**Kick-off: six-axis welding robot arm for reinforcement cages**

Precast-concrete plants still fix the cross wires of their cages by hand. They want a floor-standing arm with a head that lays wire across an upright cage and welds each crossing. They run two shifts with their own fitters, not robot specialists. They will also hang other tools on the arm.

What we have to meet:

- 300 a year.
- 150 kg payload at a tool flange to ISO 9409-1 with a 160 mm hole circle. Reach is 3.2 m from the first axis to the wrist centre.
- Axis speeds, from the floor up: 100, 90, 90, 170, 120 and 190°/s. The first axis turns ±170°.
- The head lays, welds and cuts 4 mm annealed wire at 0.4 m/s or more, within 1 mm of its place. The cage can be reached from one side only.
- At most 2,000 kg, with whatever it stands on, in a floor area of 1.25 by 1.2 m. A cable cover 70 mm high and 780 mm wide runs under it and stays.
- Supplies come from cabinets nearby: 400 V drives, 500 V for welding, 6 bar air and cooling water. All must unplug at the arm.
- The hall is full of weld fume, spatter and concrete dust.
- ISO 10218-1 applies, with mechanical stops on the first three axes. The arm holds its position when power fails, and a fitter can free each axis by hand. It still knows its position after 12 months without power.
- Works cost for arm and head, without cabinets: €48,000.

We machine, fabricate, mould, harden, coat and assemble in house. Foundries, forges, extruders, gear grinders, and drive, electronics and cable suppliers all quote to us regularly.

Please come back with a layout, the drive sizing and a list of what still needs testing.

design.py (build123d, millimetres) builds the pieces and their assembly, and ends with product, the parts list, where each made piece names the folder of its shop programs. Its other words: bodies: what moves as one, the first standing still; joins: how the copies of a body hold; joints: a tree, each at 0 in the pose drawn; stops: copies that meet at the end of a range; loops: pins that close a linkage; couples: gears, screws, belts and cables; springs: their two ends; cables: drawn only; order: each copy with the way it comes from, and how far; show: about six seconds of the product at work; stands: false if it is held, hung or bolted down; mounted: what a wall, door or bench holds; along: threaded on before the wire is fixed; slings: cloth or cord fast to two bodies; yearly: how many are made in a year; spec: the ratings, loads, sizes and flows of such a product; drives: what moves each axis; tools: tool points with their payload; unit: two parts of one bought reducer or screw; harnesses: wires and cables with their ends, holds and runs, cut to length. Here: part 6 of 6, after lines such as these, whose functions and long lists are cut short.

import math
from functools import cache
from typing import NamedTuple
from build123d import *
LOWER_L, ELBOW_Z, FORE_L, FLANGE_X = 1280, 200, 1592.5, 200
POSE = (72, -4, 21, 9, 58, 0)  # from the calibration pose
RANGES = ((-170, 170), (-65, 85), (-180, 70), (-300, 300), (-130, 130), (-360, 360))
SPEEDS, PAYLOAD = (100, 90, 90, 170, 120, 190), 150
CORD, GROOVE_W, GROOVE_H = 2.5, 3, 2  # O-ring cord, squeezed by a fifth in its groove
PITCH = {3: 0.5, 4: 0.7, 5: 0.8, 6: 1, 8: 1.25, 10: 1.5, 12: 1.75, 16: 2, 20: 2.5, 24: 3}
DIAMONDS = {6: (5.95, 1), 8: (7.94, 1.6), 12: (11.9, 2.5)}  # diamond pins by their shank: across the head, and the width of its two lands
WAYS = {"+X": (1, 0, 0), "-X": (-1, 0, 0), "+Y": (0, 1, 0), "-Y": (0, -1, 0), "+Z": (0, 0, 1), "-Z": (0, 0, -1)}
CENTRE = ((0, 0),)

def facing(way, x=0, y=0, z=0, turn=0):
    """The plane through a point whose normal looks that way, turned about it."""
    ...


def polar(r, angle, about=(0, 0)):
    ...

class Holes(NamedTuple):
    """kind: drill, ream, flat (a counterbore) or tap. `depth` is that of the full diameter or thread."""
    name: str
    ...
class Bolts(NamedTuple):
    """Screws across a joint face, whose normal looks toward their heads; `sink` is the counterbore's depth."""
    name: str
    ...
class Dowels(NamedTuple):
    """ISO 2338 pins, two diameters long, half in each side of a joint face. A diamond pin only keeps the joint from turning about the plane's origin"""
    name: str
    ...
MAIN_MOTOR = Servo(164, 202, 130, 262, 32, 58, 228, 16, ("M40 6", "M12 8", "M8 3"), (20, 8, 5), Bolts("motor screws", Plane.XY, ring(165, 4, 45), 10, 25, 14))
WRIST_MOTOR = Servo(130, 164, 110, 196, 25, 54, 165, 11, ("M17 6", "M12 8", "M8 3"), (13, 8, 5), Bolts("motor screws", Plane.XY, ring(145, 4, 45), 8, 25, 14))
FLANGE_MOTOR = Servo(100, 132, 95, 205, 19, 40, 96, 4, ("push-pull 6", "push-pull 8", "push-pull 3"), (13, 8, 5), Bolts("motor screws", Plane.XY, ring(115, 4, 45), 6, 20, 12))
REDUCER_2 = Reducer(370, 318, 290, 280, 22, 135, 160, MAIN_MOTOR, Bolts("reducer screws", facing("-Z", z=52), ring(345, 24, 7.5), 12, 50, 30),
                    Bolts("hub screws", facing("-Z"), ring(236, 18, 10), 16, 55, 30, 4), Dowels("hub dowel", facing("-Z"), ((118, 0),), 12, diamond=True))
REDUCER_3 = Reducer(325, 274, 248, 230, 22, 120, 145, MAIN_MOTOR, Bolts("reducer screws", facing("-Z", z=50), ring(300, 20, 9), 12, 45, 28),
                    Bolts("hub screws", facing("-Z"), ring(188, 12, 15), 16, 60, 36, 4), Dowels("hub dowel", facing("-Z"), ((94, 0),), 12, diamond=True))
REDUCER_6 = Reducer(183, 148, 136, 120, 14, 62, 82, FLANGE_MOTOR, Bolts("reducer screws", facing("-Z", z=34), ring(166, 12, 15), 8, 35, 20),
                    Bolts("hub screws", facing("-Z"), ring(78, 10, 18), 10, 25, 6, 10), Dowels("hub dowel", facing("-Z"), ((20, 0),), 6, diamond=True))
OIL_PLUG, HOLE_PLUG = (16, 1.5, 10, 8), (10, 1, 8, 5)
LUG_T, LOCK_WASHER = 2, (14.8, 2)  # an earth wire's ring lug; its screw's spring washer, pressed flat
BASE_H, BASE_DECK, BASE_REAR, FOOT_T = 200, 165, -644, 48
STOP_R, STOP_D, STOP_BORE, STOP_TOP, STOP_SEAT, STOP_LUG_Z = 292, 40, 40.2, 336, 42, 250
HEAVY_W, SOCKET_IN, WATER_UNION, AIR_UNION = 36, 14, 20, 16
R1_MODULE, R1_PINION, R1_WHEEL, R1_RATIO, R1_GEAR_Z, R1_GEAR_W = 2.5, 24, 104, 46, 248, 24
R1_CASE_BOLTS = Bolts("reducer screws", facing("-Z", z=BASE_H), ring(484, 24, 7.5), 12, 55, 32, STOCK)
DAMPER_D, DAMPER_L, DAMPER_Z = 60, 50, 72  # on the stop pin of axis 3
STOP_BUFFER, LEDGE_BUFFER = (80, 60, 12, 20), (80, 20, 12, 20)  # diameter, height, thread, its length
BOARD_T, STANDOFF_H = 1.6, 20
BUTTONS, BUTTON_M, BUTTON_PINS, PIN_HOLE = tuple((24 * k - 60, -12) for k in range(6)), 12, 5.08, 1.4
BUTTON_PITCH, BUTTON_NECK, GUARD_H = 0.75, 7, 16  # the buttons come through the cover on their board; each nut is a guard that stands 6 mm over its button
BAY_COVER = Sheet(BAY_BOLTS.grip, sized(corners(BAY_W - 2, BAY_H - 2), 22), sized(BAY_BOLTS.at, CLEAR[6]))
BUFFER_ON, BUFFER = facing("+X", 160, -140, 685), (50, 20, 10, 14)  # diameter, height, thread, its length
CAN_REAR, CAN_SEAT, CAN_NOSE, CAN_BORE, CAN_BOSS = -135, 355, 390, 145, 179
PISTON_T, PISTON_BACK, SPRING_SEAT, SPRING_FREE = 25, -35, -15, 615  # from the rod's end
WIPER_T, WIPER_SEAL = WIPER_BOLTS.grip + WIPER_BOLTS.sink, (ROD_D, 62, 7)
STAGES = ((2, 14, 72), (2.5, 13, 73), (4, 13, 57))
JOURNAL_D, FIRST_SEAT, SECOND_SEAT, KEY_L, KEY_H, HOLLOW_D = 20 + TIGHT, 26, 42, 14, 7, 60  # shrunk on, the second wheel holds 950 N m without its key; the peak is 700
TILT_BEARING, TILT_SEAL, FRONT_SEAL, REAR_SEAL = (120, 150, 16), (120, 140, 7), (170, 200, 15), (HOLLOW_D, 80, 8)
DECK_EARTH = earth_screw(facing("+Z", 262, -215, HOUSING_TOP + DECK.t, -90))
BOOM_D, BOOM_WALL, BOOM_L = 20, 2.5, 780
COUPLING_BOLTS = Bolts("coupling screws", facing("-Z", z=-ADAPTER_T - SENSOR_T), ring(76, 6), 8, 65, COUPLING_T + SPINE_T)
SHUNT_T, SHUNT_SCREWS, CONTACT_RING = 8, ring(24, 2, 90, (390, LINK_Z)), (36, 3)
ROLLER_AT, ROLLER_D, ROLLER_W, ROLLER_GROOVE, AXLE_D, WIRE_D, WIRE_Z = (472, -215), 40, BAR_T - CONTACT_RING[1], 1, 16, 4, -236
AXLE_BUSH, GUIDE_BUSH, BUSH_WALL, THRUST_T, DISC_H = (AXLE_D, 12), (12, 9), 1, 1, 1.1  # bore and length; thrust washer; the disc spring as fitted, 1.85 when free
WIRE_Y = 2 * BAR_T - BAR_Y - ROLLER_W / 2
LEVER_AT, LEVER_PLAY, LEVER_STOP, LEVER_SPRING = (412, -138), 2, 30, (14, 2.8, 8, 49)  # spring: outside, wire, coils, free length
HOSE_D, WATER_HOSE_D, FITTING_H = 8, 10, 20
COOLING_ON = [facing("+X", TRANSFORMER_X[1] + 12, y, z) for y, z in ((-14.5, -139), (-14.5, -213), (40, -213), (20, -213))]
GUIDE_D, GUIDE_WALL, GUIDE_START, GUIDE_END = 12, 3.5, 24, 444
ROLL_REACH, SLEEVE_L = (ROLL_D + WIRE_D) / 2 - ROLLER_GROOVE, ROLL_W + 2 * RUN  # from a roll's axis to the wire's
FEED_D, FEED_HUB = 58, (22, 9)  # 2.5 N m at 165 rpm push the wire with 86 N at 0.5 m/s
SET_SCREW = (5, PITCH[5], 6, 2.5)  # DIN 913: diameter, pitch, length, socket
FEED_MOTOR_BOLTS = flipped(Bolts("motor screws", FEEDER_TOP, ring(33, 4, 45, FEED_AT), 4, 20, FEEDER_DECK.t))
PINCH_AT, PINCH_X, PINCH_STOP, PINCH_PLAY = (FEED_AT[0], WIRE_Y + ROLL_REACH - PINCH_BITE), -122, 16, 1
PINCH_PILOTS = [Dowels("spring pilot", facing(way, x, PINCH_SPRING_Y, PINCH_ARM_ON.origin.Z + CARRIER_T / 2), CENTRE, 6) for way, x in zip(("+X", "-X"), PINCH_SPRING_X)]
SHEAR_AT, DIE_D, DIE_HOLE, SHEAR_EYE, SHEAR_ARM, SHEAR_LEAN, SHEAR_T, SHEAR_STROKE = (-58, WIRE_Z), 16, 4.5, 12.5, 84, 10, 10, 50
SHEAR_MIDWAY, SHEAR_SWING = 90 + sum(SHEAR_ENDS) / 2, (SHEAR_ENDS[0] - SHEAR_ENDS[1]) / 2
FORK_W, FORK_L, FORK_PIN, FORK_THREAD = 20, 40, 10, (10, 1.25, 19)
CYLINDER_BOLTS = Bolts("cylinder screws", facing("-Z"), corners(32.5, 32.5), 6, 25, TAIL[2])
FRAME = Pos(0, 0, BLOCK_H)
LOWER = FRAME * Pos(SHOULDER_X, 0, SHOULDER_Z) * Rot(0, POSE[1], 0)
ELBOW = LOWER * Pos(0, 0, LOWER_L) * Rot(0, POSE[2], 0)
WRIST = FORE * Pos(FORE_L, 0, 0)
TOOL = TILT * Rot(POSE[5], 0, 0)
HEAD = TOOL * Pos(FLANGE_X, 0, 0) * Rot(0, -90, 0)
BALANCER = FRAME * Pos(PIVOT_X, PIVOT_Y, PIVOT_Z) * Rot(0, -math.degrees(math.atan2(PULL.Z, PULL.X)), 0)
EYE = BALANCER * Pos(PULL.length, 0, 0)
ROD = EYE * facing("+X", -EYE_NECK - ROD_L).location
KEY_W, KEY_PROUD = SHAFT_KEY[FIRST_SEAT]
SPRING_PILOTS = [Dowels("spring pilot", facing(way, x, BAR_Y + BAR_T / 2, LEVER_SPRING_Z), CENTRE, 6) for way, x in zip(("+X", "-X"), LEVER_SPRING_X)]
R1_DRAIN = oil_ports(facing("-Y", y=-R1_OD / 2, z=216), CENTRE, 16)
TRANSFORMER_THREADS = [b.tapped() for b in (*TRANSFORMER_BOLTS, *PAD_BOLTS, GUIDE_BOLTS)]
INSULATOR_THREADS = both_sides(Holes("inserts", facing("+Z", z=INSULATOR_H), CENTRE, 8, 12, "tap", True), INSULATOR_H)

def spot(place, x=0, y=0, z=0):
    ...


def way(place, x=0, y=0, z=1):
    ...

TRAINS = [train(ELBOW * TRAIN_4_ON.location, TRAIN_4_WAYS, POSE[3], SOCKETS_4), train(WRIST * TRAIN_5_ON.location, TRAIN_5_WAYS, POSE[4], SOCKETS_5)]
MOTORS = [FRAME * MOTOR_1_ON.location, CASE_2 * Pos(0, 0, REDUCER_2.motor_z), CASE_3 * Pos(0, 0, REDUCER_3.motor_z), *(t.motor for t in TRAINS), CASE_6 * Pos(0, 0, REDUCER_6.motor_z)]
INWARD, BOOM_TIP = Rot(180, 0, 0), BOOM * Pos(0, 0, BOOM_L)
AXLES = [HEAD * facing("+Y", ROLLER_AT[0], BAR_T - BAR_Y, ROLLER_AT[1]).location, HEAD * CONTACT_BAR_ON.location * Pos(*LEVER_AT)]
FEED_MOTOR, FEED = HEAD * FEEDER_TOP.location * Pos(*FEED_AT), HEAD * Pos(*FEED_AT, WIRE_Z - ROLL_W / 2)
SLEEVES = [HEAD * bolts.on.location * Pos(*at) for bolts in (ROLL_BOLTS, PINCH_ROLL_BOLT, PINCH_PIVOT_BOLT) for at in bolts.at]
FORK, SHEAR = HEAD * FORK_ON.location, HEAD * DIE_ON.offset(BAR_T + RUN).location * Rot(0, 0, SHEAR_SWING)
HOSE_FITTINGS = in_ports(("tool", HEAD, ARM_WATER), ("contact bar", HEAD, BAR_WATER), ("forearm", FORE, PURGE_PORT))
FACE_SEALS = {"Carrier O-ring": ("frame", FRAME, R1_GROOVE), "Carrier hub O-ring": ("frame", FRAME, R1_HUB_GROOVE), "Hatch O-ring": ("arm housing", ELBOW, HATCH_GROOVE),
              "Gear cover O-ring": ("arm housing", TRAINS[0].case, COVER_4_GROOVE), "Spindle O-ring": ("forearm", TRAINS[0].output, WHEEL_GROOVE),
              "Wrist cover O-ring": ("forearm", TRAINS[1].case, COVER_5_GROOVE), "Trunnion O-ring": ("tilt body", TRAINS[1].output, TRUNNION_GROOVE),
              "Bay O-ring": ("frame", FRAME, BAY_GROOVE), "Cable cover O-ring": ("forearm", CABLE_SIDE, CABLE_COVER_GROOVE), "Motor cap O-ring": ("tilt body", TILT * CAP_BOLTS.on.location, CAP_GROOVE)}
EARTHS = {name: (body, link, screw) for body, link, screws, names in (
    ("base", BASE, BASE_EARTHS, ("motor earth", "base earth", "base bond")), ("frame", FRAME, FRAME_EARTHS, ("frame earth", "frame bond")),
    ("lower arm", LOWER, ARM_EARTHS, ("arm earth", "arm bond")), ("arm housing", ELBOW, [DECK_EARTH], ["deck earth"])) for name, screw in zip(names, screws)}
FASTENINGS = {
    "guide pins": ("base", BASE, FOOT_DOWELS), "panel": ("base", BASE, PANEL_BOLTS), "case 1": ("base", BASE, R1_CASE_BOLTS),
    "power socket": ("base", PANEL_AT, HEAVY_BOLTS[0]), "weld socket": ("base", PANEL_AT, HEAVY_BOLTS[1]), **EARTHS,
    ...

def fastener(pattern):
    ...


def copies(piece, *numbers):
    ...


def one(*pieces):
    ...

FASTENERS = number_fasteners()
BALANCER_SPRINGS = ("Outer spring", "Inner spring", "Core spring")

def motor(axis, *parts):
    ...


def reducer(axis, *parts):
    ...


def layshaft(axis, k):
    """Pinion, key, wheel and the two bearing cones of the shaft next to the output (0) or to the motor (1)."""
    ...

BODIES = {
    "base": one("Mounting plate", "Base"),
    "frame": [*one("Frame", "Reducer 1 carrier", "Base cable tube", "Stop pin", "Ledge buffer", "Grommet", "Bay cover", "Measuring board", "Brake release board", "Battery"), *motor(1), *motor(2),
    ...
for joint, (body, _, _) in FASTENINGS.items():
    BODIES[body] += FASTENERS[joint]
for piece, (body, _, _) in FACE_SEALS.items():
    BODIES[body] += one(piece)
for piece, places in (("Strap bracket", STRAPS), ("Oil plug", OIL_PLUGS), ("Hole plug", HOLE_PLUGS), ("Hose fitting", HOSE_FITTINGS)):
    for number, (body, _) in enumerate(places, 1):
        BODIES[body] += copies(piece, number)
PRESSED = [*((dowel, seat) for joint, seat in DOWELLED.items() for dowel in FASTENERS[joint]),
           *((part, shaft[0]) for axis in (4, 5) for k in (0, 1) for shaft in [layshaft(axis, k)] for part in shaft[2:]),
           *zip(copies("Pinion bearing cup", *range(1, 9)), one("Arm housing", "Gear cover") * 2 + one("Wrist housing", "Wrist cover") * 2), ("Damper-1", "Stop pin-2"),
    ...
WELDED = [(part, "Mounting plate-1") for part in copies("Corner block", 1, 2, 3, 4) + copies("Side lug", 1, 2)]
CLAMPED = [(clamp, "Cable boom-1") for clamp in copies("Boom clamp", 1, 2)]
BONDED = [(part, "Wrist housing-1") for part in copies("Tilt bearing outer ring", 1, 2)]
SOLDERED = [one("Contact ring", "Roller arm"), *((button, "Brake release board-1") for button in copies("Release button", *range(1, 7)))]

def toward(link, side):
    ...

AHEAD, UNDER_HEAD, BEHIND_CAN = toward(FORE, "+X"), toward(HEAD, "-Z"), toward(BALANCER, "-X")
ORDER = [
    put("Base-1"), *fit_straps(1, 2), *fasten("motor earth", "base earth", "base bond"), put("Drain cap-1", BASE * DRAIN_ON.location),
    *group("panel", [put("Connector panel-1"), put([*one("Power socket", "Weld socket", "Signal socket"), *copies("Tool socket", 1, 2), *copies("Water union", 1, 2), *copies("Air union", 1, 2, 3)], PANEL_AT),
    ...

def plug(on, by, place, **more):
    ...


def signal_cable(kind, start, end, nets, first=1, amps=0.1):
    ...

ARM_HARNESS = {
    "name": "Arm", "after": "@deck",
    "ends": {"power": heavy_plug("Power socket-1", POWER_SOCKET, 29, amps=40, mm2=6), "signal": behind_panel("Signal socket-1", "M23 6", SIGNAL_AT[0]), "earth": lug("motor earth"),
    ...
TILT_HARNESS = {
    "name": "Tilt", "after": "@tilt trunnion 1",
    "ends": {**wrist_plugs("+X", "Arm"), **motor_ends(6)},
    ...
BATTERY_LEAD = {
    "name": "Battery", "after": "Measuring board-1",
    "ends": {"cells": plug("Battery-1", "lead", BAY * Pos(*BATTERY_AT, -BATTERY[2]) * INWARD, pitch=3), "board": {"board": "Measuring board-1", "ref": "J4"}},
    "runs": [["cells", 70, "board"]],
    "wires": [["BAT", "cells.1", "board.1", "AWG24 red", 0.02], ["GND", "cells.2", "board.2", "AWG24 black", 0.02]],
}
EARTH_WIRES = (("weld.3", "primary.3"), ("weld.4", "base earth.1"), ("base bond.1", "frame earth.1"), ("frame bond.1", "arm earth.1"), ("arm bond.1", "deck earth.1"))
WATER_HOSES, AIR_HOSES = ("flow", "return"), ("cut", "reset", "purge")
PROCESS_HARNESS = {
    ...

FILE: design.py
    "wires": [["WELD U", "weld.1", "primary.1", "35 mm2 flex black 600 V", 64], ["WELD V", "weld.2", "primary.2", "35 mm2 flex black 600 V", 64],
              *(["PE", start, end, "16 mm2 flex green-yellow"] for start, end in EARTH_WIRES)],
    "cables": [signal_cable("4x0.34 screened robot cable", "feeder in", "feeder", ("+48V", "0V", "CAN H", "CAN L"), amps=1.6),
               signal_cable("4x0.25 screened robot cable", "sensor in", "sensor", ("+24V", "0V", "A", "B"), amps=0.2),
               *({"kind": f"black PU hose {d}x{d - 3}", "d": d, "from": f"{name} in", "to": name} for d, names in ((WATER_HOSE_D, WATER_HOSES), (HOSE_D, AIR_HOSES)) for name in names)],
}
COOLING_HOSES = [{"name": f"Cooling {k}", "after": "@contact electrode", "runs": [["transformer", length, "electrode"]],
                  "ends": {"transformer": plug("Transformer-1", "fitting", HEAD * on.location), "electrode": plug(f"Hose fitting-{k}", "fitting", HOSE_FITTINGS[k - 1][1] * Pos(0, 0, FITTING_H))},
                  "cables": [{"kind": f"black PU hose {HOSE_D}x5", "d": HOSE_D, "from": "transformer", "to": "electrode"}]} for k, (on, length) in enumerate(zip(COOLING_ON, (87, 87, 150, 145)), 1)]
HARNESSES = [ARM_HARNESS, TILT_HARNESS, BATTERY_LEAD, PROCESS_HARNESS, *COOLING_HOSES]


def passing(body, place, *direction):
    return [body, spot(place), way(place, *direction)]


# The mesh wire comes in a free span from a coil that stands apart, into the feeder's bell mouth. During a pass it runs from the guide tube round the roller, and the welds behind draw it straight
WIRE_R = ROLLER_AT[1] - WIRE_Z
MESH_WIRE = {"d": WIRE_D, "finish": "steel", "through": [
    passing("tool", HEAD * Pos(x, WIRE_Y, z), *direction) for x, z, direction in ((GUIDE_END, WIRE_Z, WAYS["+X"]), (ROLLER_AT[0], WIRE_Z, WAYS["+X"]), (ROLLER_AT[0] + WIRE_R, ROLLER_AT[1], WAYS["+Z"]))]}


# ======== The product
def made(material, finish, *names, **more):
    return {name: {"folder": name.lower().replace(" ", "_"), "material": material, "finish": finish, **more} for name in names}


def bought(name, material, finish, grams, **more):
    return {"bought": name, "material": material, "finish": finish, "grams": grams, **more}


def inner_threads(*patterns):
    return [{"male": False, "d": h.d, "pitch": h.pitch, "from": spot(h.on.location, *at), "to": spot(h.on.location, *at, -h.depth)} for h in patterns for at in h.at]


def outer_thread(d, pitch, start, end):
    return [{"male": True, "d": d, "pitch": pitch, "from": [0, 0, start], "to": [0, 0, end]}]


def o_ring(seat):
    return {"bought": f"ORING {seat - 1.6 * CORD:g}x{CORD}", "material": "rubber NBR", "finish": "black rubber"}


def servo_pieces(name, size, rating, grams):
    unit = f"AC servo motor {rating}, with resolver, PTC and 24 V spring-applied brake"
    return {f"{name} stator": bought(unit, "steel", WHITE, 0.62 * grams), f"{name} rotor": bought(unit, "steel", "steel", 0.26 * grams),
            f"{name} brake": bought(unit, "steel", "blackened steel", 0.11 * grams), f"{name} resolver": bought(unit, "steel", "copper", 0.01 * grams), f"{name} O-ring": o_ring(size.spigot)}


def reducer_pieces(axis, size, rating, grams):
    unit = f"two-stage cycloidal reducer {rating}, with angular-contact main bearings and lip seal"
    return {f"Reducer {axis} case": bought(unit, "steel", WHITE, 0.3 * grams), f"Reducer {axis} carrier": bought(unit, "steel", "steel", 0.69 * grams, threads=inner_threads(size.output.tapped())),
            f"Reducer {axis} input": bought(unit, "steel", "steel", 0.01 * grams), f"Reducer {axis} O-ring": o_ring(size.pilot)}


def bearing_pieces(name, unit, grams):
    return {f"{name} cup": bought(unit, "bearing steel 100Cr6", "ground steel", 0.35 * grams), f"{name} cone": bought(unit, "bearing steel 100Cr6", "ground steel", 0.65 * grams)}


def seal_piece(size, grams):
    return bought("rotary shaft seal {} x {} x {}, type A, nbr".format(*size), "rubber NBR", "black rubber", grams)


def fastener_piece(pattern):
    """The large screws are of class 12.9, coated with zinc flake."""
    if isinstance(pattern, Dowels) and pattern.diamond:
        unit = "diamond dowel pin {} x {}, hardened and ground, shank p6, head {} with lands of {}".format(pattern.d, 2 * pattern.d, *DIAMONDS[pattern.d])
        return bought(unit, "bearing steel 100Cr6", "ground steel", round(0.01 * pattern.d ** 3, 1))
    name = fastener(pattern).replace("Screw", "ISO4762").replace("Dowel", "ISO2338")
    return {"bought": f"{name} 12.9", "finish": "zinc steel"} if isinstance(pattern, Bolts) and pattern.m >= 10 else {"bought": name}


def plug_piece(size, material, finish, grams):
    d, pitch, length, socket = size
    return bought(f"taper screw plug DIN906 M{d}x{pitch}, with thread sealant, hexagon socket {socket}", material, finish, grams, threads=outer_thread(d, pitch, 0, -length))


def hinge(name, on, moves, place, **more):
    return {"name": name, "type": "hinge", "on": on, "moves": moves, "at": spot(place), "axis": way(place), **more}


def move(seconds, *axes, bar, roller, shear=0):
    """Feed roll and guide rolls turn with the wire that the roller lays."""
    rolls = {f"guide roll {k}": round(side * roller * WIRE_R / ROLL_REACH) for k, side in enumerate((-1, 1, -1, 1), 1)}
    return {"move": {**{f"axis {k}": angle for k, angle in enumerate(axes, 1)}, "contact bar": bar, "roller": roller, "feed": round(-2 * roller * WIRE_R / FEED_D), **rolls, "shear": shear},
            "seconds": seconds, "steady": bar > 0}


WHITE = "#f0f0ee paint"
LINKS = ("base", "frame", "lower arm", "arm housing", "forearm", "tilt body", "tool")
AXES = (FRAME * Pos(0, 0, BASE_H), toward(LOWER, "+Y"), toward(ELBOW, "+Y"), AHEAD, toward(WRIST, "+Y"), TOOL * facing("+X", FLANGE_X).location)
SPUR_RATIO = math.prod(wheel / pinion for _, pinion, wheel in STAGES)
RATIOS = (R1_RATIO * R1_WHEEL / R1_PINION, 267, 236, SPUR_RATIO, SPUR_RATIO, 121)
# A drive is rated at what its motor gives through the gearing, or at its reducer's rating where that is less, as on axis 3.
# With 150 kg on the flange the balancer leaves axis 2 with at most 6,360 N m, which is within its rating.
REDUCER_TORQUES = {1: 4900, 2: 7000, 3: 4900, 6: 600}  # N m at 15 rpm
MOTOR_TORQUES, EFFICIENCIES, OVERLOADS = (30, 30, 30, 10, 10, 6), (0.8, 0.8, 0.8, 0.94, 0.94, 0.8), (2.5, 2.5, 2.4, 2.5, 2.5, 2.5)  # N m rated
TURNTABLE = f"hollow-shaft cycloidal reducer {REDUCER_TORQUES[1]} N m, 46:1, with centre gear and angular-contact main bearings"
LEVER_SWING = round(math.degrees(LEVER_PLAY / LEVER_STOP), 1)
PINCH_SWING = round(math.degrees(PINCH_PLAY / PINCH_STOP), 2)
FEED_UNIT = "brushless planetary gear motor, 40 mm, 48 V 60 W, 2.5 N m at 165 rpm, with CAN controller"
SHEAR_UNIT = "compact air cylinder ISO 21287, 32 x 50, double-acting, 10 bar, with push-in fittings"
TILT_UNIT, EYE_UNIT = "angular contact ball bearing 71824, 120 x 150 x 16", "sealed spherical roller bearing BS2-2207-2RS, 35 x 72 x 28"

product = {
    "name": "Six-axis robot arm, 150 kg and 3.2 m, with mesh welding head",
    "yearly": 300,
    "pieces": {
        **made("ductile iron", WHITE, "Base", "Frame", "Lower arm", "Balancer can", "Balancer lid", "Arm housing", "Spindle", "Forearm tube", "Arm extension", "Wrist housing", "Tilt body"),
        **made("aluminium A356", WHITE, "Gear cover", "Wrist cover", "Cable cover", "Motor cap"),
        **made("case-hardening steel 16MnCr5", "steel", "Turning pinion", "First wheel", "Second pinion", "Second wheel", "Third pinion", "Output wheel"),
        **made("alloy steel 42CrMo4", WHITE, "Balancer trunnion", "Clevis pin", "Stop pin"),
        **made("alloy steel 42CrMo4", "blackened steel", "Tilt trunnion", "Tool flange", "Piston", "Rod eye", "Eye spacer", "Forearm cable tube", "Wire guide", "Wire shoe", "Feed roll"),
        **made("alloy steel 42CrMo4", "steel", "Wire inlet", "Guide roll"),
        **made("tool steel O1", "ground steel", "Shear die", "Shear lever"),
        **made("alloy steel 42CrMo4", "zinc steel", "Cable boom"),
        **made("hardened shaft steel", "ground steel", "Piston rod"),
        **made("alloy steel 42CrMo4", "blackened steel", *BALANCER_SPRINGS),
        **made("spring steel", "blackened steel", "Contact spring", "Pressure spring"),
        **made("mild steel S235", "light grey paint", "Mounting plate", "Corner block", "Side lug"),
        **made("mild steel S235", WHITE, "Connector panel", "Bay cover"),
        **made("structural steel S355", WHITE, "Cable deck"),  # the cold-forming grade S355MC
        **made("mild steel S235", "zinc steel", "Strap bracket", "Arm bracket", "Coil bracket", "Straightener plate", "Pressure arm", "Die holder", "Feeder guard"),
        **made("mild steel S235", "black paint", "Sync plate"),
        **made("acetal (POM)", "black plastic", "Base cable tube", "Boom cap", "Feeder deck", "Tail plate"),
        **made("phenolic laminate", "dark brown plastic", "Guide block", "Bar holder"),
        **made("ABS", "#f0f0ee plastic", "Cable hood"),
        **made("ABS", "black plastic", "Window cover"),
        **made("aluminium 6061-T6", "aluminium", "Post pillar", "Post plate", "Boom clamp", "Head coupling", "Head spine", "Side plate", "Spring abutment", "Wiper ring"),
        **made("aluminium 6061-T6", "black anodised aluminium", "Head adapter"),
        **made("copper", "copper", "Current link", "Roller arm", "Contact bar", "Roller electrode"),
        **made("phosphor bronze", "bronze", "Electrode axle", "Roll sleeve"),
        **made("FR4", "green plastic", "Measuring board", "Brake release board"),
        **servo_pieces("Main motor", MAIN_MOTOR, "400 V, 30 N m, 20 A, 4200 rpm", 26000),
        **servo_pieces("Wrist motor", WRIST_MOTOR, "400 V, 10 N m, 6 A, 3600 rpm, pinion shaft", 13000),
        **servo_pieces("Flange motor", FLANGE_MOTOR, "400 V, 6 N m, 4 A, 4000 rpm", 8000),
        "Reducer 1 case": bought(TURNTABLE, "steel", WHITE, 42000, threads=inner_threads(R1_CASE_BOLTS.tapped(), R1_DRAIN)),
        "Reducer 1 carrier": bought(TURNTABLE, "steel", "steel", 43000),
        "Reducer 1 input": bought(TURNTABLE, "steel", "steel", 5000),
        **reducer_pieces(2, REDUCER_2, f"{REDUCER_TORQUES[2]} N m at 15 rpm, 17500 N m peak, 267:1", 85000),
        **reducer_pieces(3, REDUCER_3, f"{REDUCER_TORQUES[3]} N m at 15 rpm, 12250 N m peak, 236:1", 55000),
        **reducer_pieces(6, REDUCER_6, f"{REDUCER_TORQUES[6]} N m, 121:1", 8900),
        **bearing_pieces("Pinion bearing", "taper roller bearing 30204, 20 x 47 x 15.25", 120),
        **bearing_pieces("Rear bearing", "taper roller bearing 32924, 120 x 165 x 29", 1800),
        **bearing_pieces("Front bearing", "taper roller bearing 32928, 140 x 190 x 32", 2500),
        "Tilt bearing outer ring": bought(TILT_UNIT, "bearing steel 100Cr6", "ground steel", 300),
        "Tilt bearing inner ring": bought(TILT_UNIT, "bearing steel 100Cr6", "ground steel", 260),
        "Front seal": seal_piece(FRONT_SEAL, 210), "Rear seal": seal_piece(REAR_SEAL, 39), "Tilt seal": seal_piece(TILT_SEAL, 60),
        **{name: bought(f"O-ring {groove.path.outer_wire().length / math.pi - CORD:.0f} x {CORD}, nbr", "rubber NBR", "black rubber", round(0.006 * groove.path.outer_wire().length, 1)) for name, (_, _, groove) in FACE_SEALS.items()},
        "Rod wiper": bought("metal-cased rod wiper {} x {} x {}, nbr".format(*WIPER_SEAL), "rubber NBR", "black rubber", 18),
        "Pinion shim": bought("shim ring 37 x 47 x 0.5, steel, DIN 988", "steel", "steel", 2.5),
        "Bearing shim": bought("peelable shim ring 120 x 132 x 0.5, steel", "steel", "steel", 9),
        "Screw sleeve": bought("flanged compression limiter for M6, 8 x 3", "steel", "zinc steel", 1),
        "Disc spring": bought("disc spring DIN 2093 C, 31.5 x 16.3 x 0.8, 690 N", "spring steel", "blackened steel", 3.6),
        "Thrust washer": bought("hardened thrust washer 16 x 30 x 1", "bearing steel 100Cr6", "ground steel", 4),
        "Contact ring": bought("silver-graphite slip ring disc {} x {} x {}, solderable back".format(AXLE_D, *CONTACT_RING), "silver graphite", "dark grey steel", 16),
        **{name: bought(f"flanged plastic plain bush {d} x {d + 2 * BUSH_WALL} x {length}, insulating, 250 C", "PEEK", "black plastic", 1) for name, (d, length) in (("Axle bush", AXLE_BUSH), ("Guide bush", GUIDE_BUSH))},
        "Braided shunt": bought("flexible shunt of woven copper braid 300 mm2, 48 wide, with pressed ends", "copper braid", "copper", 720),
        "Hose fitting": bought(f"push-in fitting M10x1 for {HOSE_D} mm hose, 10 bar, hexagon socket", "brass", "nickel", 16, threads=outer_thread(*HOLE_PLUG[:2], 0, -HOLE_PLUG[2])),
        "Damper": bought(f"hollow polyurethane spring {DAMPER_D} x {STOP_D} x {DAMPER_L}, 90 Shore A", "polyurethane rubber", "#e8e4d4 plastic", 95),
        "Clinch nut": {"bought": "CLINCH M6"},
        "Turntable seal": bought("axial face seal 454 x 466 x 8, nbr", "rubber NBR", "black rubber", 85),
        "Bush": bought("wrapped composite bush 50 x 55 x 40", "mild steel strip with sintered bronze and PTFE lining", "tin-plated steel", 124),
        "Key": bought(f"parallel key DIN6885 A {KEY_W} x {KEY_H} x {KEY_L}, steel C45", "steel C45", "steel", 6),
        "Eye bearing outer ring": bought(EYE_UNIT, "bearing steel 100Cr6", "ground steel", 200),
        "Eye bearing inner ring": bought(EYE_UNIT, "bearing steel 100Cr6", "ground steel", 320),
        "Circlip": bought("internal circlip DIN472 72 x 2.5", "spring steel", "blackened steel", 18, flexible=True),
        "Earth screw": bought("socket screw and washer assembly DIN6900-3 M8x16, with captive spring washer", "steel", "zinc steel", 14,
                              threads=outer_thread(DECK_EARTH.m, PITCH[DECK_EARTH.m], 0, LOCK_WASHER[1] - DECK_EARTH.length)),
        "Oil plug": plug_piece(OIL_PLUG, "steel", "zinc steel", 12), "Hole plug": plug_piece(HOLE_PLUG, "brass", "nickel", 4),
        **{name: bought("eye bolt DIN580 M10, 230 kg", "steel", finish, 110, threads=outer_thread(10, PITCH[10], 0, -17)) for name, finish in (("Lifting eye", WHITE), ("Guide eye", "zinc steel"))},
        "Buffer": bought("rubber buffer 50 x 20 M10, one stud", "rubber", "black rubber", 80, threads=outer_thread(BUFFER[2], PITCH[BUFFER[2]], 0, -BUFFER[3])),
        **{name: bought("solid polyurethane stop buffer {} x {} M{}, one stud, 95 Shore A".format(*size), "polyurethane rubber", "#e8e4d4 plastic", grams,
                        threads=outer_thread(size[2], PITCH[size[2]], 0, -size[3])) for name, size, grams in (("Stop buffer", STOP_BUFFER, 480), ("Ledge buffer", LEDGE_BUFFER, 240))},
        "Tube plug": bought(f"end plug for round tube {BOOM_D} x {BOOM_WALL}", "rubber", "black rubber", 3.5),
        "Drain cap": bought("rubber hole plug 25", "rubber", "black rubber", 16),
        "Grommet": bought("split rubber sealing grommet 24 x 50 x 8, for a cable bundle", "rubber", "black rubber", 32),
        "Power socket": bought("heavy-duty feed-through connector, size 24B, six modules, 29 contacts, 830 V", "aluminium", "grey paint", 480),
        "Weld socket": bought("heavy-duty feed-through connector, size 10B, 100 A modules, 1000 V", "aluminium", "grey paint", 320),
        "Signal socket": bought("M23 feed-through connector, 6 pins", "brass", "nickel", 110, threads=outer_thread(25, 1.5, 0, -10)),
        "Tool socket": bought("M12 feed-through connector, 4 pins, DC power inlet and bus; B-coded for the feeder and A-coded for the sensor", "brass", "nickel", 35, threads=outer_thread(16, 1.5, 0, -10)),
        **{name: bought(f"bulkhead push-in union for {hose} mm hose, 10 bar", "brass", "nickel", grams, threads=outer_thread(m, 1.5, 0, -10))
           for name, hose, m, grams in (("Water union", WATER_HOSE_D, WATER_UNION, 60), ("Air union", HOSE_D, AIR_UNION, 40))},
        "Standoff": bought("hexagon standoff M3 x 20, male and female", "brass", "nickel", 4,
                           threads=outer_thread(3, PITCH[3], 0, -BAY_COVER.t) + inner_threads(Holes("", Plane.XY.offset(STANDOFF_H), CENTRE, 3, 9))),
        "Release button": bought("sealed push button M12, rear-mounted, momentary, 24 V 3 A, solder pins", "plastic", "black plastic", 6, threads=outer_thread(BUTTON_M, BUTTON_PITCH, 0, BUTTON_NECK)),
        "Button guard": bought("guard nut M12 x 0.75 for push buttons", "aluminium", "black anodised aluminium", 4,
                               threads=inner_threads(Holes("", Plane.XY.offset(BUTTON_NECK), CENTRE, BUTTON_M, BUTTON_NECK - BAY_COVER.t, fine=BUTTON_PITCH))),
        "Battery": bought("primary lithium battery pack 3.6 V 7.2 Ah, fused, with leads", "plastic", "black plastic", 70),
        "Force sensor": bought("six-axis force and torque sensor 2500 N, 400 N m, 24 V", "aluminium", "aluminium", 2700, threads=inner_threads(COUPLING_BOLTS.tapped())),
        "Transformer": bought("medium-frequency welding transformer with rectifier, 500 V, 32 kVA, water-cooled, with plug-in primary", "steel", "black paint", 12000, threads=inner_threads(*TRANSFORMER_THREADS)),
        "Feed motor case": bought(FEED_UNIT, "steel", "black paint", 480, threads=inner_threads(FEED_MOTOR_BOLTS.tapped())),
        "Feed motor shaft": bought(FEED_UNIT, "steel", "steel", 40),
        "Set screw": bought("set screw DIN913 M5x6, hexagon socket 2.5", "steel", "blackened steel", 0.6, threads=outer_thread(*SET_SCREW[:2], 0, -SET_SCREW[2])),
        "Shear cylinder": bought(SHEAR_UNIT, "aluminium", "black anodised aluminium", 340, threads=inner_threads(CYLINDER_BOLTS.tapped())),
        "Shear rod": bought(SHEAR_UNIT, "steel", "ground steel", 120, threads=outer_thread(*FORK_THREAD[:2], 0, FORK_THREAD[2])),
        "Rod fork": bought("fork head DIN71752 G10x20, M10x1.25", "steel", "zinc steel", 74,
                           threads=inner_threads(Holes("", facing("-Z"), CENTRE, FORK_THREAD[0], FORK_THREAD[2] + 1, fine=FORK_THREAD[1]))),
        "Insulator": bought("glass-polyester standoff insulator 30 x 30, M8", "plastic", "dark grey plastic", 50, threads=inner_threads(*INSULATOR_THREADS)),
        "Foot bolt": {"bought": "ISO4017 M24x100", "finish": "zinc steel"},
        "Foot washer": {"bought": "ISO7089 M24"},
        **{fastener(pattern): fastener_piece(pattern) for joint, (_, _, pattern) in FASTENINGS.items() if joint not in EARTHS},
    },
    "bodies": BODIES,
    "joins": [[*pair, join] for join, pairs in (("press", PRESSED), ("glue", BONDED), ("solder", SOLDERED), ("weld", WELDED), ("clamp", CLAMPED)) for pair in pairs],
    "joints": [
        # The ranges are the controller's; the stops stand just beyond those of axes 1 to 3.
        *(hinge(f"axis {k + 1}", LINKS[k], LINKS[k + 1], AXES[k], range=[end - POSE[k] for end in RANGES[k]]) for k in range(6)),
        *(hinge(f"rotor {k}", FASTENINGS[f"motor {k}"][0], f"rotor {k}", place) for k, place in enumerate(MOTORS, 1)),
        *(hinge(f"{speed} shaft {axis}", LINKS[axis - 1], f"{speed} shaft {axis}", shaft) for axis in (4, 5) for speed, shaft in zip(("slow", "fast"), TRAINS[axis - 4].shafts)),
        hinge("centre gear", "frame", "centre gear", FRAME * Pos(0, 0, R1_GEAR_Z)),
        hinge("balancer", "frame", "balancer", toward(BALANCER, "+Y")),
        {"name": "piston rod", "type": "slide", "on": "balancer", "moves": "piston rod", "at": spot(BALANCER, CAN_NOSE), "axis": way(ROD)},
        hinge("roller", "tool", "roller", AXLES[0]),
        hinge("contact bar", "tool", "contact bar", AXLES[1] * INWARD, range=[0, LEVER_SWING]),
        hinge("feed", "tool", "feed roll", FEED_MOTOR * INWARD),
        hinge("pressure arm", "tool", "pressure arm", SLEEVES[4] * INWARD, range=[0, PINCH_SWING]),
        *(hinge(f"guide roll {k}", on, f"guide roll {k}", SLEEVES[k - 1]) for k, on in enumerate(("tool", "tool", "tool", "pressure arm"), 1)),
        {"name": "shear", "type": "slide", "on": "tool", "moves": "shear rod", "at": spot(FORK), "axis": way(FORK), "range": [0, SHEAR_STROKE]},
        hinge("shear lever", "tool", "shear lever", SHEAR),
    ],
    "stops": [*({"joint": "contact bar", "at": end, "between": ["Contact bar-1", *FASTENERS["lever stop"]]} for end in (0, LEVER_SWING)),
              *({"joint": "pressure arm", "at": end, "between": ["Pressure arm-1", *FASTENERS["pinch stop"]]} for end in (0, PINCH_SWING)),
              *({"joint": "shear", "at": end, "between": one("Shear rod", "Shear cylinder")} for end in (0, SHEAR_STROKE))],
    "slings": [["Braided shunt-1", "tool", "contact bar"]],
    "loops": [{"between": ["piston rod", "lower arm"], "at": spot(EYE), "axis": [0, 1, 0]},
              {"between": ["shear lever", "shear rod"], "type": "slot", "at": spot(FORK, z=FORK_L), "axis": way(SHEAR), "along": way(SHEAR, *polar(1, SHEAR_MIDWAY), 0)}],
    "couples": [
        {"follows": "centre gear", "drive": "axis 1", "ratio": R1_RATIO, "between": reducer(1, "input", "carrier"), "unit": True},
        {"follows": "rotor 1", "drive": "centre gear", "ratio": -R1_WHEEL / R1_PINION, "between": one("Turning pinion", "Reducer 1 input")},
        *({"follows": f"rotor {axis}", "drive": f"axis {axis}", "ratio": sense * RATIOS[axis - 1], "between": reducer(axis, "input", "carrier"), "unit": True} for axis, sense in ((2, 1), (3, -1), (6, -1))),
        *(couple for axis in (4, 5) for couple in (
            {"follows": f"slow shaft {axis}", "drive": f"axis {axis}", "ratio": STAGES[2][2] / STAGES[2][1], "between": [layshaft(axis, 0)[0], f"Output wheel-{axis - 3}"]},
            {"follows": f"fast shaft {axis}", "drive": f"slow shaft {axis}", "ratio": -STAGES[1][2] / STAGES[1][1], "between": [layshaft(axis, 1)[0], layshaft(axis, 0)[2]]},
            {"follows": f"rotor {axis}", "drive": f"fast shaft {axis}", "ratio": STAGES[0][2] / STAGES[0][1], "between": [*motor(axis, "rotor"), layshaft(axis, 1)[2]]})),
    ],
    "springs": [*({"copy": spring, "from": ["piston rod", spot(ROD, z=SPRING_SEAT)], "to": ["balancer", spot(BALANCER, CAN_SEAT)]} for spring in one(*BALANCER_SPRINGS)),
                {"copy": "Contact spring-1", "from": ["tool", spot(HEAD * SPRING_PILOTS[0].on.location)], "to": ["contact bar", spot(HEAD * SPRING_PILOTS[1].on.location)]},
                {"copy": "Pressure spring-1", "from": ["tool", spot(HEAD * PINCH_PILOTS[0].on.location)], "to": ["pressure arm", spot(HEAD * PINCH_PILOTS[1].on.location)]}],
    "drives": [*({"joint": f"axis {k + 1}", "by": motor(k + 1, "stator", "rotor"), "rated": round(torque, -1), "peak": round(OVERLOADS[k] * torque, -1), "speed": SPEEDS[k], "brake": True}
                 for k in range(6) for torque in [min(MOTOR_TORQUES[k] * RATIOS[k] * EFFICIENCIES[k], REDUCER_TORQUES.get(k + 1, math.inf))]),
               {"joint": "feed", "by": one("Feed motor case", "Feed motor shaft"), "rated": 2.5, "peak": 5, "speed": 990},
               {"joint": "shear", "by": one("Shear cylinder", "Shear rod"), "rated": 415, "peak": 480, "speed": 200}],
    "tools": [{"on": "Tool flange-1", "at": spot(HEAD), "payload_kg": PAYLOAD}],
    "harnesses": HARNESSES,
    "cables": [MESH_WIRE],
    "order": ORDER,
    "show": [
        move(1.5, -40, -16, -14, -35, 18, -50, bar=0, roller=0),
        move(1, -12.9, -0.8, -16.8, -7.9, 11.9, -34, bar=0, roller=0),
        move(0.3, -12.9, -0.8, -16.8, -7.9, 11.9, -34, bar=LEVER_SWING, roller=0),
        move(0.6, -5.7, -1.2, -8.4, -6.2, 10.2, -15.4, bar=LEVER_SWING, roller=-580),
        move(0.6, 0, 0, 0, 0, 0, 0, bar=LEVER_SWING, roller=-1120),
        move(0.25, 0, 0, 0, 0, 0, 0, bar=LEVER_SWING, roller=-1120, shear=SHEAR_STROKE),
        move(0.25, 0, 0, 0, 0, 0, 0, bar=LEVER_SWING, roller=-1120),
        move(0.6, 4.2, 4.6, 5.8, 9.3, -10.9, 10, bar=LEVER_SWING, roller=-1710),
        move(0.6, 7.4, 10.5, 11.1, 25.8, -25.4, 10.8, bar=LEVER_SWING, roller=-2290),
        move(0.5, 10, 2, 17, 28, -24, 10, bar=0, roller=-2290),
        move(0.8, 0, 0, 0, 0, 0, 0, bar=0, roller=-2290),
    ],
    "stands": False,
    "mounted": copies("Corner block", 1, 2, 3, 4),
    "spec": {"grams": 1280000 + 415000 + 28000,  # the arm; the mounting plate with its blocks and lugs, and the head, are estimates
             "loads": [{"on": "Tool flange-1", "newtons": round(9.81 * PAYLOAD), "way": [0, 0, -1], "at": spot(HEAD)}], "mates": [["Tool flange-1", "PCD 160"]]},
}
